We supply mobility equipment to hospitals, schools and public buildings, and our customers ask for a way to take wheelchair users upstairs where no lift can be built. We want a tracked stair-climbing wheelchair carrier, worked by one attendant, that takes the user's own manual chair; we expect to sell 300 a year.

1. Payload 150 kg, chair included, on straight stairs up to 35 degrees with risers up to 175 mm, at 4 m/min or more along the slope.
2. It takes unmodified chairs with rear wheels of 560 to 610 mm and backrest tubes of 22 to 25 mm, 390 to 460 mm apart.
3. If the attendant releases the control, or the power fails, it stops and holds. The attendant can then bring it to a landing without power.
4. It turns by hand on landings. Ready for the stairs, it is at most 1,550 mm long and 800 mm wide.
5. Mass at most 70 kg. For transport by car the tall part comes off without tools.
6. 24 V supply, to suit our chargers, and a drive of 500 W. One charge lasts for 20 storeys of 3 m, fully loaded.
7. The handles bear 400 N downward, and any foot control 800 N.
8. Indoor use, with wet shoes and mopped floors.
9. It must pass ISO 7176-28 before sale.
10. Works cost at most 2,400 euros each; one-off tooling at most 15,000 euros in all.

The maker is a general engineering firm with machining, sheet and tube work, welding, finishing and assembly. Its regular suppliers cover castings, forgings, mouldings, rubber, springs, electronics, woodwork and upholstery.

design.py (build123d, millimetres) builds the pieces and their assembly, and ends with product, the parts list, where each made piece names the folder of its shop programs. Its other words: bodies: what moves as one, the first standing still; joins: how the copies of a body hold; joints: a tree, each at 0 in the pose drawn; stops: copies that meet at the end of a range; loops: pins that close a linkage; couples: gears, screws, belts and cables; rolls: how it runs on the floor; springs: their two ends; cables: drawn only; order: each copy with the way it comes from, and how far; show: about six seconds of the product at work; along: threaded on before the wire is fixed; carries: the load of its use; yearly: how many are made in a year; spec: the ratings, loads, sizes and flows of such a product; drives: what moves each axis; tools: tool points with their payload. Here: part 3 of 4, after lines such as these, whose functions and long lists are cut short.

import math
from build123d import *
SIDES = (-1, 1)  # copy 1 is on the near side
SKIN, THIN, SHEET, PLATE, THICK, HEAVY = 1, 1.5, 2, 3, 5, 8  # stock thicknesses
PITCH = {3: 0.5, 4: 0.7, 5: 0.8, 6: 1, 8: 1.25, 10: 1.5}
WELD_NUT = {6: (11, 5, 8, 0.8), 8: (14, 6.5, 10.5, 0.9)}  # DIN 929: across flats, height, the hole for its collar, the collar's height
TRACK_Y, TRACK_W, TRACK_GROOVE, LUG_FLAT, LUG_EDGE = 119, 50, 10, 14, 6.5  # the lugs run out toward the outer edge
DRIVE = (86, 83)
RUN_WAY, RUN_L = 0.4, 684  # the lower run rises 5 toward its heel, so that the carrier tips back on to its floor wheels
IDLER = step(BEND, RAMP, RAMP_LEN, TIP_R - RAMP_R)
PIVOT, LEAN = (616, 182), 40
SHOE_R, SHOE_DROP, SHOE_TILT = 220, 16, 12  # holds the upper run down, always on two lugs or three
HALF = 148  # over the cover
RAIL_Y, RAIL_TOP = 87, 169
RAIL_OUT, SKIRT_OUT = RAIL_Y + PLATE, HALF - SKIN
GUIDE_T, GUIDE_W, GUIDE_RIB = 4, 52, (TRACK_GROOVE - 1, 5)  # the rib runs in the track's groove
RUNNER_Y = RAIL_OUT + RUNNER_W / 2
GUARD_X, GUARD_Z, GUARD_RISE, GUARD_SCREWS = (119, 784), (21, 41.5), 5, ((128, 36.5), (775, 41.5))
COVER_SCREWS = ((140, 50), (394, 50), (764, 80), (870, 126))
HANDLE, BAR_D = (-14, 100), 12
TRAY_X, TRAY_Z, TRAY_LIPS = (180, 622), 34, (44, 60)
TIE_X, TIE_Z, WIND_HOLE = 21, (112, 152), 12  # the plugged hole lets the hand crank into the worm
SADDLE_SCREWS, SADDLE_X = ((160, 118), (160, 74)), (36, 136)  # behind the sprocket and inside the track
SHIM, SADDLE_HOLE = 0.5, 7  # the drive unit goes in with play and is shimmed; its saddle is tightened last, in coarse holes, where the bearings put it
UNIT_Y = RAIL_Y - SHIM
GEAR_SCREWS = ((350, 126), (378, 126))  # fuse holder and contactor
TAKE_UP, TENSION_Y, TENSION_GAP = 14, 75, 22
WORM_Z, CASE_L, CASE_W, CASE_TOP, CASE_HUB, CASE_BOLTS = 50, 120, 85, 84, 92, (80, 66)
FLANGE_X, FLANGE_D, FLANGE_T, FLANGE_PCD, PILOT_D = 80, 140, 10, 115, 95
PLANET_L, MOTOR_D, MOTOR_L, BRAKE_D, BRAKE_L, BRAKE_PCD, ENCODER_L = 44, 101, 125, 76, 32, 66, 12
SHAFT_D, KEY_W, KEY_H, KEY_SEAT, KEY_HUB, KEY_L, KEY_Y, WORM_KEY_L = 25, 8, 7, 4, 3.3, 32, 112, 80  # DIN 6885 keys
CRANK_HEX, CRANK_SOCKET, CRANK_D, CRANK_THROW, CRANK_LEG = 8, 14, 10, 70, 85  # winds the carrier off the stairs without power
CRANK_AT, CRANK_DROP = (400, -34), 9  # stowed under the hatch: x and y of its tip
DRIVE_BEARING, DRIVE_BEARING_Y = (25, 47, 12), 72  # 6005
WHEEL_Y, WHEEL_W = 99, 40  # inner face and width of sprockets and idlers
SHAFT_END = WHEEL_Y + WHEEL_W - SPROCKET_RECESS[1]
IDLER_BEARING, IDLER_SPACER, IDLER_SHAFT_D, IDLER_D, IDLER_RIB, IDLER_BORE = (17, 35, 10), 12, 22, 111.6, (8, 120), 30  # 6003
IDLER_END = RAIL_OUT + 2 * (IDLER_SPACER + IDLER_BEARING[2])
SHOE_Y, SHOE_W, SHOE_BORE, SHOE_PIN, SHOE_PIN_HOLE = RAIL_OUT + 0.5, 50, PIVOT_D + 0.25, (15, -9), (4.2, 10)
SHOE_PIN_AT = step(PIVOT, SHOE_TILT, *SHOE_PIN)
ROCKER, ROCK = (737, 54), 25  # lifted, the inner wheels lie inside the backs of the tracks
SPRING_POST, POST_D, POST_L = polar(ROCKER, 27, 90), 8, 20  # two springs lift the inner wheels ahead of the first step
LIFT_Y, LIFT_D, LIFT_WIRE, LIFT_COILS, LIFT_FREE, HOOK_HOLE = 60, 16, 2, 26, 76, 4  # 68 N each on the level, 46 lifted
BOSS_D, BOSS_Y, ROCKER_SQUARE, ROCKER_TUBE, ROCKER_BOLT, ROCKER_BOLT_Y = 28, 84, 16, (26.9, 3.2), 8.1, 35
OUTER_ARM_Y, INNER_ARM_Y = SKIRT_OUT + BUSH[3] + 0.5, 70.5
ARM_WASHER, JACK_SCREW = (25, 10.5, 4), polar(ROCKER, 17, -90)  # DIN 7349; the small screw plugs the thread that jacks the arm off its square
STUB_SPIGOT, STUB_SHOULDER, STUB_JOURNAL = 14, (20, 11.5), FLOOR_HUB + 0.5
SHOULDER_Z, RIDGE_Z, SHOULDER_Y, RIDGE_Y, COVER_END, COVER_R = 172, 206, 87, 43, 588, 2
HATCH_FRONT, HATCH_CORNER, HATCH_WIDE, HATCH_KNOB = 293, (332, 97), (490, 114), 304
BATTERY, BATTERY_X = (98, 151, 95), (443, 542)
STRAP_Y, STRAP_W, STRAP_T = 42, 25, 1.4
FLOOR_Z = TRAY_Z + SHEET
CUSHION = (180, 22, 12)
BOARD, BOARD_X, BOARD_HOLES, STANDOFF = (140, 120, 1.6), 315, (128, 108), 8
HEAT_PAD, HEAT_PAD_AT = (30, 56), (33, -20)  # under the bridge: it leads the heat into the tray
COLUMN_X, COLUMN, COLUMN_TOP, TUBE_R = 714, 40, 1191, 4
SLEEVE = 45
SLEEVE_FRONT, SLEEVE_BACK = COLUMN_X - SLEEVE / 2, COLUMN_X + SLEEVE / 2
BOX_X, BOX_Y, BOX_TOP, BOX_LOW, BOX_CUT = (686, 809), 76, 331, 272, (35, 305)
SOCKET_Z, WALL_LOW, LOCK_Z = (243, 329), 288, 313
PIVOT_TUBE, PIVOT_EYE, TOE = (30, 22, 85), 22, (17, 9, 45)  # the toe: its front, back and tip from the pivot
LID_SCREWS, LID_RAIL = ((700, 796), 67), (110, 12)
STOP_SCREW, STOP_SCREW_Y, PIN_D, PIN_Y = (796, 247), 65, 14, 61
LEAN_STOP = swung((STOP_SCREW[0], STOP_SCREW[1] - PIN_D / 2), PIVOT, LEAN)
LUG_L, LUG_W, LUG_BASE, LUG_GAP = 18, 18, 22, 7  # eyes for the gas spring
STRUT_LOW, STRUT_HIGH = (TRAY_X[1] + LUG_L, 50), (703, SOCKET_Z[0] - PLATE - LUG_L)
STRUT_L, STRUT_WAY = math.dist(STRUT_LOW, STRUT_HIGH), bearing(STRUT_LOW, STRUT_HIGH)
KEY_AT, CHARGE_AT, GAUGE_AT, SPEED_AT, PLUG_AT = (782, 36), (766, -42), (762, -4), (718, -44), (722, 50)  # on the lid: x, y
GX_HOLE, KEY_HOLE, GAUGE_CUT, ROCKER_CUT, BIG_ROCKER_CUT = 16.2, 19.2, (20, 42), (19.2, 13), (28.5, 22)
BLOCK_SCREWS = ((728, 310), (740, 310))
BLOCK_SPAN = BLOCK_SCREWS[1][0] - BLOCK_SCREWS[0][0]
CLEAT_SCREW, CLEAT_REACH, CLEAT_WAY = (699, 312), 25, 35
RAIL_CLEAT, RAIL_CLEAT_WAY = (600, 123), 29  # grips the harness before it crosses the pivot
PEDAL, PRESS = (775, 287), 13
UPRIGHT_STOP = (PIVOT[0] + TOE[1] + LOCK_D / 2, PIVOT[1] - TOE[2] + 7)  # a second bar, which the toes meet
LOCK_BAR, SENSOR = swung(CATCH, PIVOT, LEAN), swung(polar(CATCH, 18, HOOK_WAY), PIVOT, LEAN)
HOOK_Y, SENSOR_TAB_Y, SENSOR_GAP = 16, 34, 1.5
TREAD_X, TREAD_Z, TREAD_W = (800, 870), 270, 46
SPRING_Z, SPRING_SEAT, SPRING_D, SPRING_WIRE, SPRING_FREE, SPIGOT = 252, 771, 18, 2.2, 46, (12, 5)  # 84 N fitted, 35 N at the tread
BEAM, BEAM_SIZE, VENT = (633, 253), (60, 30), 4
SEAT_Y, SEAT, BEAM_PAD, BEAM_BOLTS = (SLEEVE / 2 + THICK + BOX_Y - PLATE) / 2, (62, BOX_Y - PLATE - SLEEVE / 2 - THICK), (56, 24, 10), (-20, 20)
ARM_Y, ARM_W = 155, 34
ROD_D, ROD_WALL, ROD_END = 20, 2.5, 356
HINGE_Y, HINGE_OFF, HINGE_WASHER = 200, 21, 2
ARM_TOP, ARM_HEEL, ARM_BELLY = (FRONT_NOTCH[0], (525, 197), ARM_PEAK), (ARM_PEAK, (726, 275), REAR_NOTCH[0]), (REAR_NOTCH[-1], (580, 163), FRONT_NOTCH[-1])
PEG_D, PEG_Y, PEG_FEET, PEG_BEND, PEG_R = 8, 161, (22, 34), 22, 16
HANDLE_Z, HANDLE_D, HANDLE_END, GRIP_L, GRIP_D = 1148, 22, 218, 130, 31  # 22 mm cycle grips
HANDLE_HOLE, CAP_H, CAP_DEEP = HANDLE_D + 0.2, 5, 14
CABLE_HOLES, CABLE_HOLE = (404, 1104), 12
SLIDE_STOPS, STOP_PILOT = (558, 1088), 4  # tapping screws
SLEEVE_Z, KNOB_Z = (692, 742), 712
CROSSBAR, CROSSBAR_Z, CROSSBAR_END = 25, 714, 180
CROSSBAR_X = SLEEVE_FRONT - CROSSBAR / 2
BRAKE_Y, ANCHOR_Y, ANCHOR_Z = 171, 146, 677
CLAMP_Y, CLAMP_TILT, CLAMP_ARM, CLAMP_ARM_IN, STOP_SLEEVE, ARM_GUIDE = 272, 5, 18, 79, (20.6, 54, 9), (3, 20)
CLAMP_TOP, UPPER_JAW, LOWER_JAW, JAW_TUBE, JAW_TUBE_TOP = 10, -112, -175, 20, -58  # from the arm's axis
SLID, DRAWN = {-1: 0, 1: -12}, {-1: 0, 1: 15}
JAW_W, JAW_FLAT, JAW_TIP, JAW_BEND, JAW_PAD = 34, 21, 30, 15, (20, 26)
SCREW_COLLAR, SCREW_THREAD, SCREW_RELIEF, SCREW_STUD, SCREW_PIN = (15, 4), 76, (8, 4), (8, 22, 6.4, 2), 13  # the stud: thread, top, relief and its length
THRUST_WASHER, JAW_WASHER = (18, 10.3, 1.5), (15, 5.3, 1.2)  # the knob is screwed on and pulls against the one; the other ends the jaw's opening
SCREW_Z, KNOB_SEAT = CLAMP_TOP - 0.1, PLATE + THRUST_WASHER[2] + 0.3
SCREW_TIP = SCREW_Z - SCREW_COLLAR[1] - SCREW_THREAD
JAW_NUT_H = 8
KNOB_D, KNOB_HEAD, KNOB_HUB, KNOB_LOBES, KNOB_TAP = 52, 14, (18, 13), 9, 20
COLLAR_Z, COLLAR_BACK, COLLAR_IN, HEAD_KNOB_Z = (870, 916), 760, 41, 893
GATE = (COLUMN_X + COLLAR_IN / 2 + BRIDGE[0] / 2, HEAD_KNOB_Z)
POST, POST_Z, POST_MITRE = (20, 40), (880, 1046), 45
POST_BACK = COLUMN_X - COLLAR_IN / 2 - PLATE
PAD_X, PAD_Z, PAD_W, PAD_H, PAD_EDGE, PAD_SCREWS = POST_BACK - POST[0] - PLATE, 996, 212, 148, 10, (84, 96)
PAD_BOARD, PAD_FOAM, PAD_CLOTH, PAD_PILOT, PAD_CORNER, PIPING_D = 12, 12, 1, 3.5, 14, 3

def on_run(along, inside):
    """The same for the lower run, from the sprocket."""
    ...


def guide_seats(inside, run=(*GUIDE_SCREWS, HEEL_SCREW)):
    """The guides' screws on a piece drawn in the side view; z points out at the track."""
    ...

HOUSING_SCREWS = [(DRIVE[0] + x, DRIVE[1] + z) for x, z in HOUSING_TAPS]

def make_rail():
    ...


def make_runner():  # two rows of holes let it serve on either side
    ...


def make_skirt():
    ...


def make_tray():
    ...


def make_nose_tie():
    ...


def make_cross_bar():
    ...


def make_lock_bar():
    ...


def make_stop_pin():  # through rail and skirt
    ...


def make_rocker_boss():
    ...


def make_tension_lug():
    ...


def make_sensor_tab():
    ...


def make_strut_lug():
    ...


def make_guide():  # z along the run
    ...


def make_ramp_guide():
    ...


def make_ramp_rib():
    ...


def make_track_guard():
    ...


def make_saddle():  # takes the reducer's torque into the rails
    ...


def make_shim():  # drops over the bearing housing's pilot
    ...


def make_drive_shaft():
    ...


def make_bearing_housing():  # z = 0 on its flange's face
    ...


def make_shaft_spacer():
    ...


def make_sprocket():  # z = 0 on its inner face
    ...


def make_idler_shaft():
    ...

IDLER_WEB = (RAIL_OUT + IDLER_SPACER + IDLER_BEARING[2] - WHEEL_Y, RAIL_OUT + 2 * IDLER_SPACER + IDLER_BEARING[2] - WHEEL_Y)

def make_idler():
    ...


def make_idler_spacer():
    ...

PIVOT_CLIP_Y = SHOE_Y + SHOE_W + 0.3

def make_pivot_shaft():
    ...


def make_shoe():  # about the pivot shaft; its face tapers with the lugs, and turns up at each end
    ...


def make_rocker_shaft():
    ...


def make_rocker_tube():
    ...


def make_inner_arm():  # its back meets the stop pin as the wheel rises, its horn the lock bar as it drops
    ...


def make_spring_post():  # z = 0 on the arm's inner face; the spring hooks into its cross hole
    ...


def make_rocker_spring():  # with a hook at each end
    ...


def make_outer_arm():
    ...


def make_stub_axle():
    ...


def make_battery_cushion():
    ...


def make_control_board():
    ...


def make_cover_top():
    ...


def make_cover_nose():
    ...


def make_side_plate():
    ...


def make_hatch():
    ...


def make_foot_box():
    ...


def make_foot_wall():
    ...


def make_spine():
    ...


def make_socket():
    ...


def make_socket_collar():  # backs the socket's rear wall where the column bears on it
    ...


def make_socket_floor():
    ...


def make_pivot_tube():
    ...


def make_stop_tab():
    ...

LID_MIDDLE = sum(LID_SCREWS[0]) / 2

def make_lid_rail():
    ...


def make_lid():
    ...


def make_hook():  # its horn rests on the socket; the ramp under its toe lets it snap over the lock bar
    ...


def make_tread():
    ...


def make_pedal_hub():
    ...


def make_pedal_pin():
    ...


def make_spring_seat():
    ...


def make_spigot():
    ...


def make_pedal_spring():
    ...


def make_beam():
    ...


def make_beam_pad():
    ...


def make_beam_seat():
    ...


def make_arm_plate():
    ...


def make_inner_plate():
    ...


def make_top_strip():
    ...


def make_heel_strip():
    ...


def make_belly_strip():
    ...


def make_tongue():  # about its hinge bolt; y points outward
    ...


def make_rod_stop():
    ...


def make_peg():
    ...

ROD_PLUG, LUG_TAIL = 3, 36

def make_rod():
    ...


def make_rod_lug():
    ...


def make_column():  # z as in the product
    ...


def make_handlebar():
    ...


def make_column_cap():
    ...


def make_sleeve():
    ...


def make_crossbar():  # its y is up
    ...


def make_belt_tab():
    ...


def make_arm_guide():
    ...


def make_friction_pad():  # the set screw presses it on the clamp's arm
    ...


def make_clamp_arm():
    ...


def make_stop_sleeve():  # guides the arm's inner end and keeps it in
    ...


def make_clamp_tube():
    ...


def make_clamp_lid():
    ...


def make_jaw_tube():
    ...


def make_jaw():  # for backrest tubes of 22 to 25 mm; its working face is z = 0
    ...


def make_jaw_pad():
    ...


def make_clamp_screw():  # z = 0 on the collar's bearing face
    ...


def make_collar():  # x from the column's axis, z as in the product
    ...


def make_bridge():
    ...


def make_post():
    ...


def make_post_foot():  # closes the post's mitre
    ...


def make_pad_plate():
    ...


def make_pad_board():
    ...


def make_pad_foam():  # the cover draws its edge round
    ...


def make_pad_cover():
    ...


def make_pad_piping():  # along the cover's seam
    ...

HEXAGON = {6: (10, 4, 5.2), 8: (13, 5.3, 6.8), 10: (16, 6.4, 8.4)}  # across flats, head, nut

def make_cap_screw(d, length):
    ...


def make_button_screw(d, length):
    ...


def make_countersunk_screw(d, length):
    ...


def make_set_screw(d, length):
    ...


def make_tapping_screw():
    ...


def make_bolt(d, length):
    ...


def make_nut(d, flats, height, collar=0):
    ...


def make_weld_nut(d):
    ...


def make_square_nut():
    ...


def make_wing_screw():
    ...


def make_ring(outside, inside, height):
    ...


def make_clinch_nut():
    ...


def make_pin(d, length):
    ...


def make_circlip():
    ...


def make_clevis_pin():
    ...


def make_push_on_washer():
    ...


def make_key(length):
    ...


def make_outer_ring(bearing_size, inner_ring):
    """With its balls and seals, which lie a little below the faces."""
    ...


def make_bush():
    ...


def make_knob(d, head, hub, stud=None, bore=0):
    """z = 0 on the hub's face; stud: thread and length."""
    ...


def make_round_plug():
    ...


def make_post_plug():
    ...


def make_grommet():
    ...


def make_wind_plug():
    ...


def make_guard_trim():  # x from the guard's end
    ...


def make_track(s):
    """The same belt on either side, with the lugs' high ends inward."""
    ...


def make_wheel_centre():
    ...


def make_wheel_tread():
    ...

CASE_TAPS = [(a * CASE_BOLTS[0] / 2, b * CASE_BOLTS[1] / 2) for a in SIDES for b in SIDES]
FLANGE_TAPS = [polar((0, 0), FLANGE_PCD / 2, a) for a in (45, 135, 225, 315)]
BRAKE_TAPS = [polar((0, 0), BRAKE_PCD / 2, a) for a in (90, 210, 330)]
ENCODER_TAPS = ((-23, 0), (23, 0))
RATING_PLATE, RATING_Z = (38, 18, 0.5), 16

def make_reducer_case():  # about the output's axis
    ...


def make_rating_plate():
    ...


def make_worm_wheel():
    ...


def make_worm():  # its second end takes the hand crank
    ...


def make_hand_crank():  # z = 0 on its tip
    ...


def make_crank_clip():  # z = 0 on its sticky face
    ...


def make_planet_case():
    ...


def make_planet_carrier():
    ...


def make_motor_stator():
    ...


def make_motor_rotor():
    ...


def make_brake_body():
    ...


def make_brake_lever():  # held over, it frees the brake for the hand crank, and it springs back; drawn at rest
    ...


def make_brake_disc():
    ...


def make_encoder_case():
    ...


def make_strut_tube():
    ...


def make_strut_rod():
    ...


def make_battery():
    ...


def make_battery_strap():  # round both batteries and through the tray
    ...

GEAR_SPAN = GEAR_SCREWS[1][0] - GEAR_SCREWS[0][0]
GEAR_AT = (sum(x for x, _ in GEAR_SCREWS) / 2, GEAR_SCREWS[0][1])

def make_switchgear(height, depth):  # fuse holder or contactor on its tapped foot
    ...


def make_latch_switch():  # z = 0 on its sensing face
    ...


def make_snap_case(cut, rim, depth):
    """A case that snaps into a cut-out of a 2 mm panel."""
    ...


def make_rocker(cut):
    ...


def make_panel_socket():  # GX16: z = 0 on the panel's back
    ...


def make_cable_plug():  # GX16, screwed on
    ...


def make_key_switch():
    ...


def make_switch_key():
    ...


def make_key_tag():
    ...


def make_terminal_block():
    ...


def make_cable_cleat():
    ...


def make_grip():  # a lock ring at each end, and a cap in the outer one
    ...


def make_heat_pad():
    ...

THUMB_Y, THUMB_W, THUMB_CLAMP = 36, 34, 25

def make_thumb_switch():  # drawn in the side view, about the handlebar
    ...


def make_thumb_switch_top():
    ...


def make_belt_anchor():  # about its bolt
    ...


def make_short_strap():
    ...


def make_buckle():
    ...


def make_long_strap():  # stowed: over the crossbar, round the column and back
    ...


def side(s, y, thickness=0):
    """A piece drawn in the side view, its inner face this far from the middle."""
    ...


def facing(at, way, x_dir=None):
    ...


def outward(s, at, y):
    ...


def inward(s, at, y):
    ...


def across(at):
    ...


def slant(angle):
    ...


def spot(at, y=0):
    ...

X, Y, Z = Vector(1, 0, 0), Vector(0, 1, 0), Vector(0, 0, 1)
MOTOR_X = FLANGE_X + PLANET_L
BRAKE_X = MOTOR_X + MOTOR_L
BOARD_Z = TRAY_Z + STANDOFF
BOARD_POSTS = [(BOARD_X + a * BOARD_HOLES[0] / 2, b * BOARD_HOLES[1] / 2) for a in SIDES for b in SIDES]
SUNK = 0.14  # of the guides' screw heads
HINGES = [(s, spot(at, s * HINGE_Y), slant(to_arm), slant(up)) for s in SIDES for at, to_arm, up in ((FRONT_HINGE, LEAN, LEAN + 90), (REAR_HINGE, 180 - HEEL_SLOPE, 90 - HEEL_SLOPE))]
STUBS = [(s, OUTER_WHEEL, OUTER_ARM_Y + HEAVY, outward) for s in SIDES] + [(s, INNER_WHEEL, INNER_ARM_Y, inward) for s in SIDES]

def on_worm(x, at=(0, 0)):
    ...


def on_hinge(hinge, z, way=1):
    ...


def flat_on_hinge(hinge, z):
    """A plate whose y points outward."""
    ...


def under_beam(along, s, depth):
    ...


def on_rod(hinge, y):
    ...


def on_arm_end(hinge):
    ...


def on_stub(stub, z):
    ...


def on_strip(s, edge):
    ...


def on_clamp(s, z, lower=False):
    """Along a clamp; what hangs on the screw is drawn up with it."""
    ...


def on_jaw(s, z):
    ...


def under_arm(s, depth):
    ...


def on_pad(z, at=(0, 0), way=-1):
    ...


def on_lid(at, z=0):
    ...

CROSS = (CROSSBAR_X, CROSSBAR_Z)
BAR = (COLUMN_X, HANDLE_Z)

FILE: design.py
PAD_HOLES = [(a * PAD_SCREWS[0] / 2, b * PAD_SCREWS[1] / 2) for a in SIDES for b in SIDES]
COLUMN_BACK = COLUMN_X + COLUMN / 2
SLIDE_STUD, LOCK_STUD = 30, 60
JAW_PAD_AT = Pos(JAW_FLAT, 0, -THICK / 2) * Rot(0, -JAW_BEND, 0) * Pos(JAW_PAD[0] / 2 + 2, 0, THICK / 2)
CLEATS = ((CLEAT_SCREW, BOX_Y - PLATE, CLEAT_WAY), (RAIL_CLEAT, RAIL_Y, RAIL_CLEAT_WAY))
CRANK_Z = RIDGE_Z - CRANK_DROP
CRANK_CLIPS = ((CRANK_AT[0] + 30, CRANK_AT[1], Y), (CRANK_AT[0] + CRANK_LEG, CRANK_AT[1] + CRANK_THROW / 2, X))
GUARD_ENDS = [(x, sum(GUARD_Z) / 2 + rise, e) for x, rise, e in zip(GUARD_X, (0, GUARD_RISE), SIDES)]
STRUT_AT = Location(spot(STRUT_LOW), (90, 0, STRUT_WAY))


def copies(piece, places):
    return [place * piece for place in places]


if __name__ == "__main__":
    assembly = Compound(children=[
        *copies(make_rail(), [side(s, RAIL_Y, PLATE) for s in SIDES]),  # Rail
        *copies(make_runner(), [side(s, RUNNER_Y) for s in SIDES]),  # Runner
        *copies(make_skirt(), [side(s, SKIRT_OUT - THICK, THICK) for s in SIDES]),  # Skirt
        Pos(0, 0, TRAY_Z) * make_tray(),  # Tray-1
        facing((TIE_X, 0, sum(TIE_Z) / 2), (1, 0, 0), (0, 0, 1)) * make_nose_tie(),  # Nose tie-1
        facing((TIE_X, 0, DRIVE[1] + WORM_Z), (-1, 0, 0)) * make_wind_plug(),  # Wind plug-1
        across(HANDLE) * make_cross_bar(),  # Cross bar-1
        *copies(make_lock_bar(), [across(LOCK_BAR), across(UPRIGHT_STOP)]),  # Lock bar
        *copies(make_stop_pin(), [outward(s, LEAN_STOP, PIN_Y) for s in SIDES]),  # Stop pin
        *copies(make_rocker_boss(), [outward(s, ROCKER, BOSS_Y) for s in SIDES]),  # Rocker boss
        *copies(make_tension_lug(), [facing((IDLER[0] + TENSION_GAP, s * TENSION_Y, IDLER[1]), (1, 0, 0), (0, -s, 0)) for s in SIDES]),  # Tension lug
        side(1, SENSOR_TAB_Y, THICK) * make_sensor_tab(),  # Sensor tab-1
        *copies(make_strut_lug(), [side(s, LUG_GAP / 2, PLATE) * Pos(*at) * Rot(0, 0, way) for at, way in ((STRUT_LOW, 0), (STRUT_HIGH, -90)) for s in SIDES]),  # Strut lug
        *copies(make_guide(), [facing(spot(on_run(0, 0), s * TRACK_Y), slant(RUN_WAY), Y) for s in SIDES]),  # Guide
        *copies(make_ramp_guide(), [side(s, TRACK_Y) for s in SIDES]),  # Ramp guide
        *copies(make_ramp_rib(), [side(s, TRACK_Y) for s in SIDES]),  # Ramp rib
        *copies(make_countersunk_screw(3, 12), [side(s, TRACK_Y) * seat for seat in guide_seats(SUNK - GUIDE_RIB[1]) for s in SIDES]),  # Guide screw
        *copies(make_track_guard(), [side(s, SKIRT_OUT, SKIN) for s in SIDES]),  # Track guard
        *copies(make_button_screw(4, 6), [outward(s, at, HALF) for s in SIDES for at in GUARD_SCREWS]),  # Guard screw
        *copies(make_guard_trim(), [facing((x, s * SKIRT_OUT, z), Y * s, X * e) for s in SIDES for x, z, e in GUARD_ENDS]),  # Guard trim

        Pos(spot(DRIVE)) * make_reducer_case(),  # Reducer case-1
        facing(spot(DRIVE) + X * (0.75 - CASE_L / 2) + Z * RATING_Z, (-1, 0, 0)) * make_rating_plate(),  # Rating plate-1
        across(DRIVE) * make_worm_wheel(),  # Worm wheel-1
        on_worm(0) * make_worm(),  # Worm-1
        on_worm(FLANGE_X) * make_planet_case(),  # Planet case-1
        on_worm(FLANGE_X) * make_planet_carrier(),  # Planet carrier-1
        on_worm(MOTOR_X) * make_motor_stator(),  # Motor stator-1
        on_worm(MOTOR_X) * make_motor_rotor(),  # Motor rotor-1
        *copies(make_cap_screw(8, 20), [on_worm(FLANGE_X + FLANGE_T, at) for at in FLANGE_TAPS]),  # Flange screw
        on_worm(BRAKE_X) * make_brake_body(),  # Brake body-1
        on_worm(BRAKE_X) * make_brake_disc(),  # Brake disc-1
        on_worm(BRAKE_X + BRAKE_L - 7) * make_brake_lever(),  # Brake lever-1
        *copies(make_cap_screw(4, 40), [on_worm(BRAKE_X + BRAKE_L, at) for at in BRAKE_TAPS]),  # Brake screw
        on_worm(BRAKE_X + BRAKE_L) * make_encoder_case(),  # Encoder case-1
        on_worm(BRAKE_X + BRAKE_L + 1) * make_ring(20, 10, 8),  # Encoder magnet-1
        *copies(make_cap_screw(3, 8), [on_worm(BRAKE_X + BRAKE_L + 3, at) for at in ENCODER_TAPS]),  # Encoder screw
        make_saddle(),  # Saddle-1
        *copies(make_bolt(8, 16), [Pos(DRIVE[0] + x, y, DRIVE[1] + CASE_TOP + PLATE) for x, y in CASE_TAPS]),  # Reducer bolt
        *copies(make_weld_nut(6), [inward(s, at, UNIT_Y - PLATE) for s in SIDES for at in SADDLE_SCREWS]),  # Saddle nut
        *copies(make_shim(), [side(s, UNIT_Y, SHIM) for s in SIDES]),  # Shim
        *copies(make_button_screw(6, 12), [outward(s, at, RAIL_OUT) for s in SIDES for at in SADDLE_SCREWS]),  # Saddle screw
        across(DRIVE) * make_drive_shaft(),  # Drive shaft-1
        *copies(make_key(KEY_L), [facing((DRIVE[0] + SHAFT_D / 2 - KEY_SEAT, s * KEY_Y, DRIVE[1]), (1, 0, 0)) for s in SIDES]),  # Key
        facing((DRIVE[0] + SHAFT_D / 2 - KEY_SEAT, 0, DRIVE[1]), (1, 0, 0)) * make_key(WORM_KEY_L),  # Worm key-1
        *copies(make_shaft_spacer(), [outward(s, DRIVE, CASE_HUB / 2) for s in SIDES]),  # Shaft spacer
        *copies(make_bearing_housing(), [outward(s, DRIVE, UNIT_Y) for s in SIDES]),  # Bearing housing
        *copies(make_button_screw(5, 12), [outward(s, at, RAIL_OUT) for s in SIDES for at in HOUSING_SCREWS]),  # Housing screw
        *copies(make_outer_ring(DRIVE_BEARING, 32), [outward(s, DRIVE, DRIVE_BEARING_Y) for s in SIDES]),  # Drive bearing outer
        *copies(make_ring(32, *DRIVE_BEARING[::2]), [outward(s, DRIVE, DRIVE_BEARING_Y) for s in SIDES]),  # Drive bearing inner
        *copies(make_sprocket(), [outward(s, DRIVE, WHEEL_Y) for s in SIDES]),  # Sprocket
        *copies(make_ring(30, 10.5, 2.5), [outward(s, DRIVE, SHAFT_END) for s in SIDES]),  # Sprocket washer
        *copies(make_bolt(10, 20), [outward(s, DRIVE, SHAFT_END + 2.5) for s in SIDES]),  # Sprocket bolt

        across(IDLER) * make_idler_shaft(),  # Idler shaft-1
        *copies(make_bolt(8, 40), [facing((IDLER[0] + TENSION_GAP + THICK, s * TENSION_Y, IDLER[1]), (1, 0, 0)) for s in SIDES]),  # Tension bolt
        *copies(make_idler_spacer(), [outward(s, IDLER, y) for s in SIDES for y in (RAIL_OUT, WHEEL_Y + IDLER_WEB[0])]),  # Idler spacer
        *copies(make_idler(), [outward(s, IDLER, WHEEL_Y) for s in SIDES]),  # Idler
        *copies(make_outer_ring(IDLER_BEARING, 22.8), [outward(s, IDLER, y) for s in SIDES for y in (RAIL_OUT + IDLER_SPACER, WHEEL_Y + IDLER_WEB[1])]),  # Idler bearing outer
        *copies(make_ring(22.8, *IDLER_BEARING[::2]), [outward(s, IDLER, y) for s in SIDES for y in (RAIL_OUT + IDLER_SPACER, WHEEL_Y + IDLER_WEB[1])]),  # Idler bearing inner
        *copies(make_ring(24, 8.4, 2), [outward(s, IDLER, IDLER_END) for s in SIDES]),  # Idler washer
        *copies(make_bolt(8, 16), [outward(s, IDLER, IDLER_END + 2) for s in SIDES]),  # Idler bolt
        side(-1, TRACK_Y) * make_track(-1),  # Near track-1
        side(1, TRACK_Y) * make_track(1),  # Far track-1
        across(PIVOT) * make_pivot_shaft(),  # Pivot shaft-1
        *copies(make_shoe(), [facing(spot(PIVOT, s * SHOE_Y), Y * s, -slant(SHOE_TILT) * s) for s in SIDES]),  # Shoe
        *copies(make_pin(4, 12), [outward(s, SHOE_PIN_AT, RAIL_Y + 6) for s in SIDES]),  # Shoe pin
        *copies(make_circlip(), [outward(s, PIVOT, PIVOT_CLIP_Y + 0.05) for s in SIDES]),  # Pivot circlip

        *copies(make_bush(), [outward(s, at, y) for at, y in ((ROCKER, SKIRT_OUT), (PIVOT, PIVOT_TUBE[2])) for s in SIDES]),  # Bush
        across(ROCKER) * make_rocker_shaft(),  # Rocker shaft-1
        across(ROCKER) * make_rocker_tube(),  # Rocker tube-1
        *copies(make_bolt(8, 40), [facing(spot(ROCKER, s * ROCKER_BOLT_Y) - Z * ROCKER_TUBE[0] / 2, (0, 0, -1)) for s in SIDES]),  # Rocker bolt
        *copies(make_nut(8, 13, 6.8, 2.4), [Pos(spot(ROCKER, s * ROCKER_BOLT_Y) + Z * ROCKER_TUBE[0] / 2) for s in SIDES]),  # Rocker nut
        *copies(make_inner_arm(), [side(s, INNER_ARM_Y, THICK) for s in SIDES]),  # Inner arm
        *copies(make_spring_post(), [inward(s, SPRING_POST, INNER_ARM_Y) for s in SIDES]),  # Spring post
        *copies(make_rocker_spring(), [facing((TRAY_X[1], s * LIFT_Y, SPRING_POST[1]), (1, 0, 0)) for s in SIDES]),  # Rocker spring
        *copies(make_outer_arm(), [side(s, OUTER_ARM_Y, HEAVY) for s in SIDES]),  # Outer arm
        *copies(make_ring(*ARM_WASHER), [outward(s, ROCKER, OUTER_ARM_Y + HEAVY) for s in SIDES]),  # Arm washer
        *copies(make_bolt(10, 20), [outward(s, ROCKER, OUTER_ARM_Y + HEAVY + ARM_WASHER[2]) for s in SIDES]),  # Arm bolt
        *copies(make_button_screw(4, 6), [outward(s, JACK_SCREW, OUTER_ARM_Y + HEAVY) for s in SIDES]),  # Jack screw
        *copies(make_stub_axle(), [on_stub(stub, 0) for stub in STUBS]),  # Stub axle
        *copies(make_wheel_centre(), [on_stub(stub, STUB_SHOULDER[1] + 0.25) for stub in STUBS]),  # Wheel centre
        *copies(make_wheel_tread(), [on_stub(stub, STUB_SHOULDER[1] + 0.25) for stub in STUBS]),  # Wheel tread

        *copies(make_ring(25, 6.4, 1.5), [on_stub(stub, STUB_SHOULDER[1] + STUB_JOURNAL) for stub in STUBS]),  # Wheel washer
        *copies(make_button_screw(6, 12), [on_stub(stub, STUB_SHOULDER[1] + STUB_JOURNAL + 1.5) for stub in STUBS]),  # Wheel bolt

        *copies(make_ring(4.2, 3, STANDOFF), [Pos(*at, TRAY_Z) for at in BOARD_POSTS]),  # Standoff
        Pos(BOARD_X + HEAT_PAD_AT[0], HEAT_PAD_AT[1], FLOOR_Z) * make_heat_pad(),  # Heat pad-1
        Pos(BOARD_X, 0, BOARD_Z) * make_control_board(),  # Control board-1
        *copies(make_button_screw(3, 6), [Pos(*at, BOARD_Z + BOARD[2]) for at in BOARD_POSTS]),  # Board screw
        inward(-1, GEAR_AT, RAIL_Y) * make_switchgear(32, 30),  # Contactor-1
        inward(1, GEAR_AT, RAIL_Y) * make_switchgear(36, 20),  # Fuse holder-1
        *copies(make_button_screw(4, 8), [outward(s, at, RAIL_OUT) for s in SIDES for at in GEAR_SCREWS]),  # Switchgear screw
        outward(1, SENSOR, HOOK_Y + THICK + SENSOR_GAP) * make_latch_switch(),  # Latch switch-1
        outward(1, SENSOR, SENSOR_TAB_Y + THICK) * Rot(0, 0, -LEAN) * make_nut(8, 13, 4),  # Latch switch nut-1
        *copies(make_battery(), [Pos(x, 0, FLOOR_Z) for x in BATTERY_X]),  # Battery
        *copies(make_battery_cushion(), [inward(s, (sum(BATTERY_X) / 2, FLOOR_Z + 4 + CUSHION[1] / 2), RAIL_Y) for s in SIDES]),  # Battery cushion
        *copies(make_battery_strap(), [side(s, STRAP_Y) for s in SIDES]),  # Battery strap

        make_cover_top(),  # Cover top-1
        make_cover_nose(),  # Cover nose-1
        *copies(make_side_plate(), [side(s, SKIRT_OUT, SKIN) for s in SIDES]),  # Side plate
        *copies(make_button_screw(5, 6), [outward(s, at, HALF) for s in SIDES for at in (*COVER_SCREWS, PIVOT)]),  # Cover screw
        facing((HATCH_KNOB, 0, RIDGE_Z - SKIN), (0, 0, -1)) * make_clinch_nut(),  # Clinch nut-1
        make_hatch(),  # Hatch-1
        Pos(HATCH_KNOB, 0, RIDGE_Z + SKIN) * make_knob(24, 9, (11, 6), (5, 8)),  # Hatch knob-1
        *copies(make_crank_clip(), [facing((x, y, RIDGE_Z), (0, 0, -1), way) for x, y, way in CRANK_CLIPS]),  # Crank clip
        facing((*CRANK_AT, CRANK_Z), (1, 0, 0)) * make_hand_crank(),  # Hand crank-1

        make_foot_box(),  # Foot box-1
        facing((SLEEVE_FRONT - PLATE, 0, 0), (1, 0, 0)) * make_foot_wall(),  # Foot wall-1
        *copies(make_spine(), [side(s, SLEEVE / 2, THICK) for s in SIDES]),  # Spine
        Pos(COLUMN_X, 0, SOCKET_Z[0]) * make_socket(),  # Socket-1
        Pos(COLUMN_X, 0, SOCKET_Z[1] - THICK) * make_socket_collar(),  # Socket collar-1
        Pos(COLUMN_X, 0, SOCKET_Z[0] - PLATE) * make_socket_floor(),  # Socket floor-1
        across(PIVOT) * make_pivot_tube(),  # Pivot tube-1
        *copies(make_stop_tab(), [facing((STOP_SCREW[0], s * STOP_SCREW_Y, BOX_LOW + HEAVY * (s < 0)), (0, 0, s), (1, 0, 0)) for s in SIDES]),  # Stop tab
        *copies(make_bolt(8, 35), [facing(spot(STOP_SCREW, s * STOP_SCREW_Y) + Z * HEXAGON[8][1], (0, 0, -1)) for s in SIDES]),  # Stop screw
        *copies(make_nut(8, 13, 4), [facing((STOP_SCREW[0], s * STOP_SCREW_Y, BOX_LOW), (0, 0, -1)) for s in SIDES]),  # Stop nut
        *copies(make_lid_rail(), [Pos(LID_MIDDLE, s * LID_SCREWS[1], BOX_TOP - THICK) for s in SIDES]),  # Lid rail
        facing((SLEEVE_FRONT - PLATE, 0, LOCK_Z), (-1, 0, 0)) * make_weld_nut(8),  # Socket nut-1
        facing((COLUMN_BACK - SHEET - LOCK_STUD, 0, LOCK_Z), (-1, 0, 0)) * make_knob(KNOB_D, KNOB_HEAD, KNOB_HUB, (8, LOCK_STUD)),  # Column knob-1
        Pos(0, 0, BOX_TOP) * make_lid(),  # Lid-1
        *copies(make_button_screw(4, 6), [on_lid((x, s * LID_SCREWS[1])) for s in SIDES for x in LID_SCREWS[0]]),  # Lid screw
        on_lid(SPEED_AT) * make_snap_case(BIG_ROCKER_CUT, 1.4, 18),  # Speed switch-1
        on_lid(SPEED_AT) * make_rocker(BIG_ROCKER_CUT),  # Speed switch rocker-1
        on_lid(GAUGE_AT) * make_snap_case(GAUGE_CUT, 1.5, 14),  # Charge gauge-1
        on_lid(CHARGE_AT, -SHEET) * make_panel_socket(),  # Charging socket-1
        on_lid(PLUG_AT, -SHEET) * make_panel_socket(),  # Column socket-1
        *copies(make_nut(16, 18, 2), [on_lid(CHARGE_AT), on_lid(PLUG_AT)]),  # Panel nut
        on_lid(PLUG_AT, -SHEET) * make_cable_plug(),  # Column plug-1
        on_lid(KEY_AT) * make_key_switch(),  # Key switch-1
        on_lid(KEY_AT, -SHEET - 3) * make_nut(19, 22, 3),  # Key switch nut-1
        on_lid(KEY_AT) * make_switch_key(),  # Switch key-1
        on_lid(KEY_AT) * make_key_tag(),  # Key tag-1
        inward(-1, (sum(x for x, _ in BLOCK_SCREWS) / 2, BLOCK_SCREWS[0][1]), BOX_Y - PLATE) * make_terminal_block(),  # Terminal block-1
        *copies(make_button_screw(3, 6), [outward(-1, at, BOX_Y) for at in BLOCK_SCREWS]),  # Block screw
        *copies(make_cable_cleat(), [inward(-1, at, y) * Rot(0, 0, 90 - way) for at, y, way in CLEATS]),  # Cable cleat
        *copies(make_button_screw(4, 10), [outward(-1, at, y + PLATE) for at, y, _ in CLEATS]),  # Cleat screw
        STRUT_AT * make_strut_rod(),  # Gas spring rod-1
        STRUT_AT * Pos(STRUT_L, 0) * make_strut_tube(),  # Gas spring tube-1
        *copies(make_clevis_pin(), [outward(-1, at, LUG_GAP / 2 + PLATE) for at in (STRUT_LOW, STRUT_HIGH)]),  # Strut pin
        *copies(make_push_on_washer(), [outward(1, at, LUG_GAP / 2 + PLATE) for at in (STRUT_LOW, STRUT_HIGH)]),  # Strut clip

        *copies(make_hook(), [side(s, HOOK_Y, THICK) for s in SIDES]),  # Hook
        Pos(0, 0, TREAD_Z) * make_tread(),  # Tread-1
        across(PEDAL) * make_pedal_hub(),  # Pedal hub-1
        facing((SPRING_SEAT, 0, SPRING_Z), (1, 0, 0), (0, 0, 1)) * make_spring_seat(),  # Spring seat-1
        *copies(make_spigot(), [facing((SLEEVE_BACK, 0, SPRING_Z), (1, 0, 0)), facing((SPRING_SEAT, 0, SPRING_Z), (-1, 0, 0))]),  # Spigot
        facing((SLEEVE_BACK, 0, SPRING_Z), (1, 0, 0)) * make_pedal_spring(),  # Pedal spring-1
        across(PEDAL) * make_pedal_pin(),  # Pedal pin-1
        facing(spot(PEDAL), (1, 0, 0)) * make_pin(4, 18),  # Hub pin-1

        Plane(spot(BEAM), slant(LEAN), (0, -1, 0)).location * make_beam(),  # Beam-1
        *copies(make_beam_pad(), [under_beam(0, s, 0) for s in SIDES]),  # Beam pad
        *copies(make_beam_seat(), [under_beam(0, s, BEAM_PAD[2]) for s in SIDES]),  # Beam seat
        *copies(make_cap_screw(8, 16), [under_beam(along, s, BEAM_PAD[2] + HEAVY) for s in SIDES for along in BEAM_BOLTS]),  # Beam bolt
        *copies(make_inner_plate(), [side(s, ARM_Y, THIN) for s in SIDES]),  # Inner plate
        *copies(make_arm_plate(), [side(s, ARM_Y + ARM_W - THIN, THIN) for s in SIDES]),  # Arm plate
        *copies(make_top_strip(), [on_strip(s, ARM_TOP) for s in SIDES]),  # Top strip
        *copies(make_heel_strip(), [on_strip(s, ARM_HEEL) for s in SIDES]),  # Heel strip
        *copies(make_belly_strip(), [on_strip(s, ARM_BELLY) for s in SIDES]),  # Belly strip
        *copies(make_tongue(), [flat_on_hinge(h, 0) for h in HINGES]),  # Tongue
        *copies(make_rod_stop(), [on_arm_end(h) for h in HINGES]),  # Rod stop
        *copies(make_peg(), [Plane(at - to_arm * 11 + up * (THICK + PEG_D / 2) + Y * s * (PEG_Y - HINGE_Y), -to_arm, up).location for s, at, to_arm, up in HINGES[1::2]]),  # Peg
        *copies(make_rod(), [on_rod(h, ARM_Y) for h in HINGES]),  # Rod
        *copies(make_rod_lug(), [flat_on_hinge(h, -HINGE_WASHER - THICK) for h in HINGES]),  # Rod lug
        *copies(make_round_plug(), [on_rod(h, ROD_END - ROD_PLUG) for h in HINGES] + [on_rod(h, ARM_Y) * Rot(180, 0, 0) for h in HINGES]),  # Rod plug
        *copies(make_ring(20, 10.5, HINGE_WASHER), [on_hinge(h, -HINGE_WASHER) for h in HINGES]),  # Friction washer
        *copies(make_ring(20, 10.5, HINGE_WASHER), [on_hinge(h, z) for z in (THICK, -2 * HINGE_WASHER - THICK) for h in HINGES]),  # Hinge washer
        *copies(make_bolt(10, 30), [on_hinge(h, THICK + HINGE_WASHER) for h in HINGES]),  # Hinge bolt
        *copies(make_nut(10, 16, 8.4, 3), [on_hinge(h, -2 * HINGE_WASHER - THICK, -1) for h in HINGES]),  # Hinge nut

        Pos(COLUMN_X, 0) * make_column(),  # Column-1
        across(BAR) * make_handlebar(),  # Handlebar-1
        *copies(make_grip(), [outward(s, BAR, HANDLE_END - GRIP_L) for s in SIDES]),  # Grip
        side(1, THUMB_Y, THUMB_W) * Pos(*BAR) * make_thumb_switch(),  # Thumb switch-1
        Pos(COLUMN_X - THUMB_CLAMP, THUMB_Y + THUMB_W / 2, HANDLE_Z + 6) * make_cap_screw(4, 12),  # Thumb switch screw-1
        side(1, THUMB_Y + 2, THUMB_W - 2) * Pos(*BAR) * make_thumb_switch_top(),  # Thumb switch top-1
        Pos(COLUMN_X, 0, COLUMN_TOP) * make_column_cap(),  # Column cap-1
        Location((COLUMN_X, 0, COLUMN_TOP + CAP_H), (0, 0, 90)) * make_snap_case(ROCKER_CUT, 1, 14),  # Stop switch-1
        Location((COLUMN_X, 0, COLUMN_TOP + CAP_H), (0, 0, 90)) * make_rocker(ROCKER_CUT),  # Stop switch rocker-1
        *copies(make_grommet(), [outward(1, (COLUMN_X, z), COLUMN / 2) for z in CABLE_HOLES]),  # Grommet
        *copies(make_tapping_screw(), [outward(1, (COLUMN_X, z), COLUMN / 2) for z in SLIDE_STOPS]),  # Slide stop

        Pos(COLUMN_X, 0, SLEEVE_Z[0]) * make_sleeve(),  # Sleeve-1
        side(1, 0) * Pos(*CROSS) * make_crossbar(),  # Crossbar-1
        *copies(make_weld_nut(8), [facing((SLEEVE_BACK, 0, KNOB_Z), (1, 0, 0))] + [facing(spot(CROSS, s * BRAKE_Y) - Z * CROSSBAR / 2, (0, 0, -1)) for s in SIDES]),  # Weld nut
        *copies(make_knob(KNOB_D, KNOB_HEAD, KNOB_HUB, (8, SLIDE_STUD)), [facing((COLUMN_BACK + SLIDE_STUD, 0, z), (1, 0, 0)) for z in (KNOB_Z, HEAD_KNOB_Z)]),  # Slide knob
        *copies(make_belt_tab(), [side(s, ANCHOR_Y, THICK) * Pos(CROSSBAR_X, ANCHOR_Z) for s in SIDES]),  # Belt tab
        *copies(make_belt_anchor(), [side(s, ANCHOR_Y + THICK, PLATE) * Pos(CROSSBAR_X, ANCHOR_Z) for s in SIDES]),  # Belt anchor
        *copies(make_bolt(10, 20), [outward(s, (CROSSBAR_X, ANCHOR_Z), ANCHOR_Y + THICK + PLATE) for s in SIDES]),  # Anchor bolt
        *copies(make_nut(10, 16, 8.4, 3), [inward(s, (CROSSBAR_X, ANCHOR_Z), ANCHOR_Y) for s in SIDES]),  # Anchor nut
        Pos(CROSSBAR_X, 0) * make_short_strap(),  # Short strap-1
        Pos(CROSSBAR_X, 0) * make_long_strap(),  # Long strap-1
        Pos(CROSSBAR_X, 0) * make_buckle(),  # Buckle-1
        *copies(make_arm_guide(), [facing(spot(CROSS, s * CROSSBAR_END), (0, s, 0), (-s, 0, 0)) for s in SIDES]),  # Arm guide
        *copies(make_friction_pad(), [under_arm(s, 0) for s in SIDES]),  # Friction pad
        *copies(make_set_screw(8, 10), [under_arm(s, PLATE + 10) for s in SIDES]),  # Friction screw
        *copies(make_clamp_arm(), [outward(s, CROSS, CLAMP_ARM_IN + SLID[s]) for s in SIDES]),  # Clamp arm
        *copies(make_stop_sleeve(), [outward(s, CROSS, CLAMP_ARM_IN + SLID[s]) for s in SIDES]),  # Stop sleeve
        *copies(make_pin(4, 20), [facing(spot(CROSS, s * (CLAMP_ARM_IN + SLID[s] + STOP_SLEEVE[2])), (1, 0, 0)) for s in SIDES]),  # Sleeve pin
        *copies(make_clamp_tube(), [on_clamp(s, UPPER_JAW + THICK) for s in SIDES]),  # Clamp tube
        *copies(make_clamp_lid(), [on_clamp(s, CLAMP_TOP) for s in SIDES]),  # Clamp lid
        *copies(make_jaw_tube(), [on_clamp(s, LOWER_JAW - THICK, True) for s in SIDES]),  # Jaw tube
        *copies(make_square_nut(), [on_clamp(s, JAW_TUBE_TOP - JAW_NUT_H, True) for s in SIDES]),  # Jaw nut
        *copies(make_jaw(), [on_jaw(s, z) for z in (UPPER_JAW, LOWER_JAW) for s in SIDES]),  # Jaw
        *copies(make_jaw_pad(), [on_jaw(s, z) * JAW_PAD_AT for z in (UPPER_JAW, LOWER_JAW) for s in SIDES]),  # Jaw pad
        *copies(make_clamp_screw(), [on_clamp(s, SCREW_Z) for s in SIDES]),  # Clamp screw
        *copies(make_ring(*THRUST_WASHER), [on_clamp(s, CLAMP_TOP + PLATE) for s in SIDES]),  # Thrust washer
        *copies(make_ring(*JAW_WASHER), [on_clamp(s, SCREW_TIP - JAW_WASHER[2]) for s in SIDES]),  # Jaw washer
        *copies(make_cap_screw(5, 8), [on_clamp(s, SCREW_TIP - JAW_WASHER[2]) * Rot(180, 0, 0) for s in SIDES]),  # Jaw screw
        *copies(make_knob(KNOB_D, KNOB_HEAD, KNOB_HUB, bore=SCREW_STUD[0]), [on_clamp(s, SCREW_Z + KNOB_SEAT) for s in SIDES]),  # Clamp knob
        *copies(make_pin(3, 16), [on_clamp(s, SCREW_Z + SCREW_PIN) * Rot(0, 90, 0) for s in SIDES]),  # Knob pin

        Pos(COLUMN_X, 0) * make_collar(),  # Collar-1
        Pos(spot(GATE)) * make_bridge(),  # Bridge-1
        outward(1, GATE, COLLAR_IN / 2 + PLATE) * make_bolt(6, 12),  # Gate bolt-1
        outward(-1, GATE, COLLAR_IN / 2 + PLATE) * Rot(0, 0, 45) * make_wing_screw(),  # Wing screw-1
        Pos(POST_BACK - POST[0] / 2, 0, POST_Z[0]) * make_post(),  # Post-1
        facing((POST_BACK - POST[0] / 2, 0, POST_Z[0]), slant(-90 - POST_MITRE), slant(-POST_MITRE)) * make_post_foot(),  # Post foot-1
        Pos(POST_BACK - POST[0] / 2, 0, POST_Z[1]) * make_post_plug(),  # Post plug-1
        on_pad(0, way=1) * make_pad_plate(),  # Pad plate-1
        on_pad(0) * make_pad_board(),  # Pad board-1
        on_pad(PAD_BOARD) * make_pad_foam(),  # Pad foam-1
        on_pad(0) * make_pad_cover(),  # Pad cover-1
        on_pad(PAD_BOARD) * make_pad_piping(),  # Pad piping-1
        *copies(make_tapping_screw(), [on_pad(-PLATE, at, 1) for at in PAD_HOLES]),  # Pad screw
    ])


# ---------------------------------------------------------------- the product

BLUE, BLACK, SILVER, RED = "#123fae paint", "#141518 paint", "#aeb2ba paint", "#b0142a paint"
BRIGHT, DARK, RUBBER, WHITE = "zinc steel", "#1b1c1f plastic", "black rubber", "white plastic"
MILD, SOFT_SHEET, STRONG, C45, ALLOY, ACETAL = "mild steel S235", "steel DC01", "structural steel S355", "steel C45", "aluminium 6061-T6", "acetal (POM)"
MADE = (
    (MILD, BLACK, "Rail, Runner, Skirt, Tray, Nose tie, Cross bar, Rocker boss, Tension lug, Sensor tab, Strut lug, Saddle, Rocker tube, Inner arm, Spring post, Stub axle, "
                  "Foot wall, Socket floor, Pivot tube, Spigot, Beam seat, Beam, Beam pad, Inner plate, Arm plate, Top strip, Heel strip, Belly strip, Tongue, Rod stop, Peg, Rod lug"),
    (STRONG, BLACK, "Spine, Socket, Lock bar, Stop pin, Outer arm, Rod"), (STRONG, RED, "Hook"), (STRONG, BRIGHT, "Jaw"), (MILD, RED, "Tread, Pedal hub, Spring seat"),
    (SOFT_SHEET, BLUE, "Cover top, Cover nose, Side plate, Hatch"), (SOFT_SHEET, BLACK, "Track guard"),
    (MILD, BLUE, "Sleeve, Crossbar, Belt tab, Collar, Bridge, Post, Post foot, Pad plate"),
    (MILD, SILVER, "Foot box, Stop tab, Lid rail, Lid, Handlebar"), (STRONG, SILVER, "Column"),
    (MILD, BRIGHT, "Shaft spacer, Idler spacer, Clamp arm, Clamp tube, Clamp lid, Jaw tube"),
    (C45, BRIGHT, "Drive shaft, Idler shaft, Pivot shaft, Rocker shaft, Pedal pin, Clamp screw"),
    (ALLOY, "aluminium", "Bearing housing"), (ALLOY, "black anodised aluminium", "Sprocket"),
    (ACETAL, WHITE, "Guide, Ramp guide, Ramp rib, Stop sleeve"), (ACETAL, DARK, "Idler, Shoe"), ("PA12", DARK, "Column cap, Arm guide"),
    ("stainless steel 304", "stainless steel", "Pedal spring, Rocker spring, Shim"), ("FR4", "green plastic", "Control board"),
    ("foam", "dark grey foam", "Battery cushion, Pad foam"), ("rubber", RUBBER, "Jaw pad, Friction pad"), ("plywood", BLACK, "Pad board"),
    ("leather", "#1c1d21 leather", "Pad cover"),
    (STRONG, BLACK, "Socket collar"),
)
STANDARD = {  # screws in tapped holes go in with threadlocker, and the friction screws have a locking patch
    "ISO10642 M3x12": "Guide screw", "ISO7380 M3x6": "Board screw, Block screw", "ISO7380 M4x6": "Guard screw, Lid screw, Jack screw", "ISO7380 M4x8": "Switchgear screw", "ISO7380 M4x10": "Cleat screw",
    "ISO7380 M5x6": "Cover screw", "ISO7380 M5x12": "Housing screw", "ISO7380 M6x12": "Saddle screw, Wheel bolt",
    "ISO4762 M3x8": "Encoder screw", "ISO4762 M4x12": "Thumb switch screw", "ISO4762 M4x40": "Brake screw", "ISO4762 M5x8": "Jaw screw", "ISO4762 M8x16": "Beam bolt", "ISO4762 M8x20": "Flange screw",
    "ISO4017 M6x12": "Gate bolt", "ISO4017 M8x16": "Reducer bolt, Idler bolt", "ISO4017 M8x35": "Stop screw",
    "ISO4017 M8x40": "Tension bolt, Rocker bolt", "ISO4017 M10x20": "Sprocket bolt, Arm bolt, Anchor bolt", "ISO4017 M10x30": "Hinge bolt",
    "ISO4026 M8x10": "Friction screw", "TAPPING 4.8x13": "Pad screw, Slide stop",
    "ISO7040 M8": "Rocker nut", "ISO7040 M10": "Hinge nut, Anchor nut", "ISO4035 M8": "Stop nut", "ISO4035 M8x1": "Latch switch nut",
    "ISO7089 M10": "Hinge washer", "CLINCH M5": "Clinch nut", "STANDOFF M3x8": "Standoff",
    "BEARING 6005": "Drive bearing outer, Drive bearing inner", "BEARING 6003": "Idler bearing outer, Idler bearing inner",
}


def thread(male, d, start, end, pitch=None):
    start, end = [p if isinstance(p, tuple) else (0, 0, p) for p in (start, end)]
    return {"male": male, "d": d, "pitch": pitch or PITCH[d], "from": list(start), "to": list(end)}


def taps(d, places, z0, z1):
    return [thread(False, d, (*at, z0), (*at, z1)) for at in places]


def weld_nut_thread(d):
    _, height, _, collar = WELD_NUT[d]
    return thread(False, d, -collar, height - collar)


def bought(name, material, finish, grams, *threads):
    return {"bought": name, "material": material, "finish": finish, "grams": grams, **({"threads": list(threads)} if threads else {})}


REDUCER = "worm gearbox, size 50, 40:1, 98 N m at 500 rpm in, self-locking at rest, hollow output 25, flange IEC 63 B5, second worm end with a hexagon socket"
GEARMOTOR = "permanent-magnet DC motor 24 V 500 W 3000 rpm with planetary gearbox 6:1"
BRAKE, ENCODER = "power-off holding brake 24 V 15 W, 2 N m, with hand release and encoder mount", "magnetic shaft encoder 5 V, bore 10"
STRUT, WHEEL = "gas spring with eyes 6/15, stroke 60, length 185, 400 N", "wheel 100 x 32, bore 12, elastic tread, 150 kg"
KEY_SWITCH, THUMB_SWITCH = "key switch 19 mm, on-off, 24 V 4 A, with key", "handlebar switch for 22 mm, up and down, hold to run, 24 V 3 A"
SPEED_SWITCH, STOP_SWITCH = "snap-in rocker switch, fast and slow, 24 V 10 A", "snap-in rocker switch, stop, 24 V 6 A"
LAP_BELT, WEBBING = "static two-point lap belt, 46 mm webbing, with buckle and anchors", "#1a1a1d fabric"
GEAR_TAPS = taps(4, [(s * GEAR_SPAN / 2, 0) for s in SIDES], 0, 8)
BOUGHT = {
    "Reducer case": bought(REDUCER, "aluminium A380", "aluminium", 2000, *taps(8, CASE_TAPS, CASE_TOP, CASE_TOP - 16),
                           *[thread(False, 8, (FLANGE_X, y, WORM_Z + z), (FLANGE_X - FLANGE_T, y, WORM_Z + z)) for y, z in FLANGE_TAPS]),
    "Worm wheel": bought(REDUCER, "phosphor bronze", "bronze", 1100), "Worm": bought(REDUCER, "case-hardening steel 16MnCr5", "steel", 400), "Rating plate": bought(REDUCER, ALLOY, "#55585e paint", 1),
    "Planet case": bought(GEARMOTOR, ALLOY, "aluminium", 750), "Planet carrier": bought(GEARMOTOR, C45, "steel", 550),
    "Motor stator": bought(GEARMOTOR, MILD, BLACK, 2400, *taps(4, BRAKE_TAPS, MOTOR_L, MOTOR_L - 10)), "Motor rotor": bought(GEARMOTOR, C45, "steel", 1300),
    "Brake body": bought(BRAKE, MILD, BRIGHT, 600, *taps(3, ENCODER_TAPS, BRAKE_L, BRAKE_L - 8)), "Brake disc": bought(BRAKE, MILD, "steel", 50), "Brake lever": bought(BRAKE, MILD, BRIGHT, 30),
    "Hand crank": bought("crank handle with an 8 mm hexagon drive and a turning grip, throw 70", MILD, BRIGHT, 115), "Crank clip": bought("self-adhesive snap clip for a 10 mm rod", "PA6", DARK, 2),
    "Wind plug": bought("snap-in hole plug for a 12 mm hole, 3 mm panel", "LDPE", DARK, 0.4), "Guard trim": bought("self-adhesive edge trim for 1 mm sheet, 18 long", "PA6", WHITE, 0.2),
    "Heat pad": bought("thermal gap pad, silicone, 3 W/m K, insulating, adhesive on one face, 30 x 56 x 7, squeezed to 6", "rubber", "#8d93a0 rubber", 30),
    "Pad piping": bought("upholstery piping cord 3 mm, vinyl", "leather", "#1c1d21 leather", 4),
    "Encoder case": bought(ENCODER, "PA6", DARK, 15), "Encoder magnet": bought(ENCODER, "ferrite", "dark grey plastic", 9),
    **{f"{name} track": bought(f"endless corded rubber track belt, 50 wide, 94 nylon-faced teeth XH, 47 lugs, {name.lower()} side", "rubber", RUBBER, 1500) for name in ("Near", "Far")},
    "Wheel centre": bought(WHEEL, "PA6", DARK, 90), "Wheel tread": bought(WHEEL, "rubber", "#1660c4 plastic", 120),
    "Gas spring tube": bought(STRUT, MILD, BLACK, 53), "Gas spring rod": bought(STRUT, C45, "chrome", 27),
    "Key": bought("parallel key DIN6885 A 8 x 7 x 32, steel C45", C45, "steel", 13), "Worm key": bought("parallel key DIN6885 A 8 x 7 x 80, steel C45", C45, "steel", 34),
    "Strut pin": bought("plain clevis pin ISO 2341 A 6 x 18, zinc-plated", MILD, BRIGHT, 5), "Strut clip": bought("push-on retaining washer for a 6 mm pin", "spring steel", "blackened steel", 0.4),
    "Bush": bought("flanged plain bush 20 x 23 x 16.5, flange 30, plastic", ACETAL, DARK, 3),
    "Pivot circlip": bought("shaft circlip DIN 471 20 x 1.2, groove 19 x 1.3", "spring steel", "blackened steel", 1.3),
    **{name: bought(f"coiled spring pin ISO 8750 {size}", "spring steel", "blackened steel", 1) for name, size in (("Hub pin", "4 x 18"), ("Shoe pin", "4 x 12"), ("Sleeve pin", "4 x 20"), ("Knob pin", "3 x 16"))},
    "Wing screw": bought("wing screw M6 x 12, cast wings", MILD, BRIGHT, 9, thread(True, 6, 0, -12)),
    "Sprocket washer": bought("large or penny washer ISO7093 M10, 30 x 2.5, zinc steel", MILD, BRIGHT, 12),
    "Idler washer": bought("large or penny washer ISO7093 M8, 24 x 2, zinc steel", MILD, BRIGHT, 6),
    "Arm washer": bought("heavy washer DIN 7349 M10, 25 x 4, zinc steel", MILD, BRIGHT, 13),
    "Jaw washer": bought("large or penny washer ISO7093 M5, 15 x 1.2, zinc steel", MILD, BRIGHT, 1.5),
    "Thrust washer": bought("bronze thrust washer 10 x 18 x 1.5", "phosphor bronze", "bronze", 2),
    "Wheel washer": bought("large or penny washer M6, 25 x 1.5, zinc steel", MILD, BRIGHT, 5),
    "Friction washer": bought("washer ISO7089 M10, 20 x 2, brass", "brass C260", "nickel", 4),
    "Saddle nut": bought("hexagon weld nut DIN 929 M6", MILD, BLACK, 3, weld_nut_thread(6)),
    "Socket nut": bought("hexagon weld nut DIN 929 M8", MILD, BLACK, 5, weld_nut_thread(8)),
    "Weld nut": bought("hexagon weld nut DIN 929 M8", MILD, BLUE, 5, weld_nut_thread(8)),
    "Jaw nut": bought("square weld nut DIN 928 M10", MILD, BRIGHT, 13, thread(False, 10, 0, JAW_NUT_H)),
    "Hatch knob": bought("lobed knob 24, M5x8 stud", "PA6", DARK, 7, thread(True, 5, 0, -8)),
    "Column knob": bought(f"lobed knob 52, M8x{LOCK_STUD} stud", "PA6", DARK, 60, thread(True, 8, 0, -LOCK_STUD)),
    "Slide knob": bought(f"lobed knob 52, M8x{SLIDE_STUD} stud", "PA6", DARK, 48, thread(True, 8, 0, -SLIDE_STUD)),
    "Clamp knob": bought("lobed knob 52 with a steel hub, tapped M8, for a cross pin", "PA6", DARK, 48, thread(False, 8, 0, KNOB_TAP)),
    "Rod plug": bought("ribbed round tube plug 20 x 2.5", "LDPE", DARK, 2), "Post plug": bought("ribbed rectangular tube plug 40 x 20 x 1.5", "LDPE", DARK, 4),
    "Grommet": bought("push-in rubber grommet for a 12 mm hole, 12 x 8, 2 mm panel", "rubber", RUBBER, 1), "Grip": bought("cycle grip 130 long for a 22 mm bar", "rubber", RUBBER, 55),
    "Battery strap": bought("hook-and-loop strap with ring, 25 x 750", "fabric", WEBBING, 18),
    "Battery": bought("sealed lead battery 12 V 12 Ah, 151 x 98 x 95", "ABS", DARK, 3800),
    "Contactor": bought("DC contactor 50 A, coil 24 V 4 W", "PA6", DARK, 110, *GEAR_TAPS), "Fuse holder": bought("fuse holder with 30 A blade fuse, 32 V", "PA6", DARK, 30, *GEAR_TAPS),
    "Latch switch": bought("inductive proximity switch M8 x 1, 24 V, range 3", "stainless steel 304", "stainless steel", 12, thread(True, 8, 0, 32, 1)),
    "Speed switch": bought(SPEED_SWITCH, "PA6", DARK, 10), "Speed switch rocker": bought(SPEED_SWITCH, "PA6", DARK, 2),
    "Stop switch": bought(STOP_SWITCH, "PA6", DARK, 4), "Stop switch rocker": bought(STOP_SWITCH, "PA6", "#d0281e plastic", 1),
    "Charge gauge": bought("battery charge gauge 24 V 0.3 W, snap-in", "ABS", DARK, 14),
    "Charging socket": bought("GX16 panel socket, 3 pins, 7 A", "zinc", "nickel", 12, thread(True, 16, 0, 11.5, 1)),
    "Column socket": bought("GX16 panel socket, 5 pins, 5 A", "zinc", "nickel", 12, thread(True, 16, 0, 11.5, 1)),
    "Column plug": bought("GX16 cable plug, 5 pins, 5 A", "zinc", "nickel", 16, thread(False, 16, 4.5, 11.5, 1)),
    "Panel nut": bought("panel nut M16 x 1", "brass C360", "nickel", 1.4, thread(False, 16, 0, 2, 1)),
    "Key switch": bought(KEY_SWITCH, "zinc", "chrome", 35, thread(True, 19, 0, -14, 1)), "Key switch nut": bought("panel nut M19 x 1", "brass C360", "nickel", 3, thread(False, 19, 0, 3, 1)),
    "Switch key": bought(KEY_SWITCH, "ABS", DARK, 8), "Key tag": bought(KEY_SWITCH, "ABS", "#c0281e plastic", 3),
    "Terminal block": bought("terminal block, 12 poles, 250 V 6 A", "PA6", WHITE, 14, *taps(3, [(s * BLOCK_SPAN / 2, 0) for s in SIDES], 0, 6)),
    "Cable cleat": bought("cable clamp for 7 mm cable, M4", "PA6", DARK, 4, thread(False, 4, 0, 9)),
    "Thumb switch": bought(THUMB_SWITCH, "ABS", DARK, 45, thread(False, 4, (-THUMB_CLAMP, -0.5, THUMB_W / 2), (-THUMB_CLAMP, -6, THUMB_W / 2))), "Thumb switch top": bought(THUMB_SWITCH, "ABS", "#9a9da3 plastic", 6),
    "Belt anchor": bought(LAP_BELT, MILD, BLACK, 35), "Buckle": bought(LAP_BELT, "ABS", DARK, 120),
    "Short strap": bought(LAP_BELT, "fabric", WEBBING, 10), "Long strap": bought(LAP_BELT, "fabric", WEBBING, 45),
}
PIECES = {name: {"folder": name.lower().replace(" ", "_"), "material": material, "finish": finish} for material, finish, names in MADE for name in names.split(", ")}
PIECES |= {name: {"bought": size, **({"finish": BRIGHT} if size.startswith("ISO7380") else {})} for size, names in STANDARD.items() for name in names.split(", ")} | BOUGHT
PIECES["Anchor bolt"]["finish"] = "brass"
PIECES["Pad screw"]["finish"] = BRIGHT
PIECES["Clamp screw"]["threads"] = [thread(True, 10, -SCREW_COLLAR[1] - SCREW_RELIEF[1], -SCREW_COLLAR[1] - SCREW_THREAD), thread(True, SCREW_STUD[0], KNOB_SEAT + SCREW_STUD[3], SCREW_STUD[1])]


def each(*lists):
    """Copies by name: "Rail" is Rail-1, "Rail 2" is Rail-2, "Rail 1-2" is both."""
    names = []
    for item in ", ".join(lists).split(", "):
        piece, _, numbers = item.rpartition(" ") if item[-1].isdigit() else (item, "", "1")
        first, _, last = numbers.partition("-")
        names += [f"{piece}-{k}" for k in range(int(first), int(last or first) + 1)]
    return names


def joined(how, first, others):
    return [[a, b, how] for a in each(first) for b in each(others)]


def xyz(point):
    return [round(v, 4) for v in point]


def joint(name, kind, on, moves, at, axis, **words):
    return {"name": name, "type": kind, "on": on, "moves": moves, "at": xyz(at), "axis": xyz(axis), **words}


def stop(name, at, pair):
    return {"joint": name, "at": at, "between": each(pair)}


def put(names, way=Z, travel=40):
    return {"put": each(names) if names[0] != "@" else [names], "from": xyz(way), "travel": travel}


def from_sides(piece, count=2, travel=40, way=1, first=1):
    """Half the copies come from each side."""
    half = count // 2
    return [put(f"{piece} {first + k * half}-{first + (k + 1) * half - 1}", Y * s * way, travel) for k, s in enumerate(SIDES)]
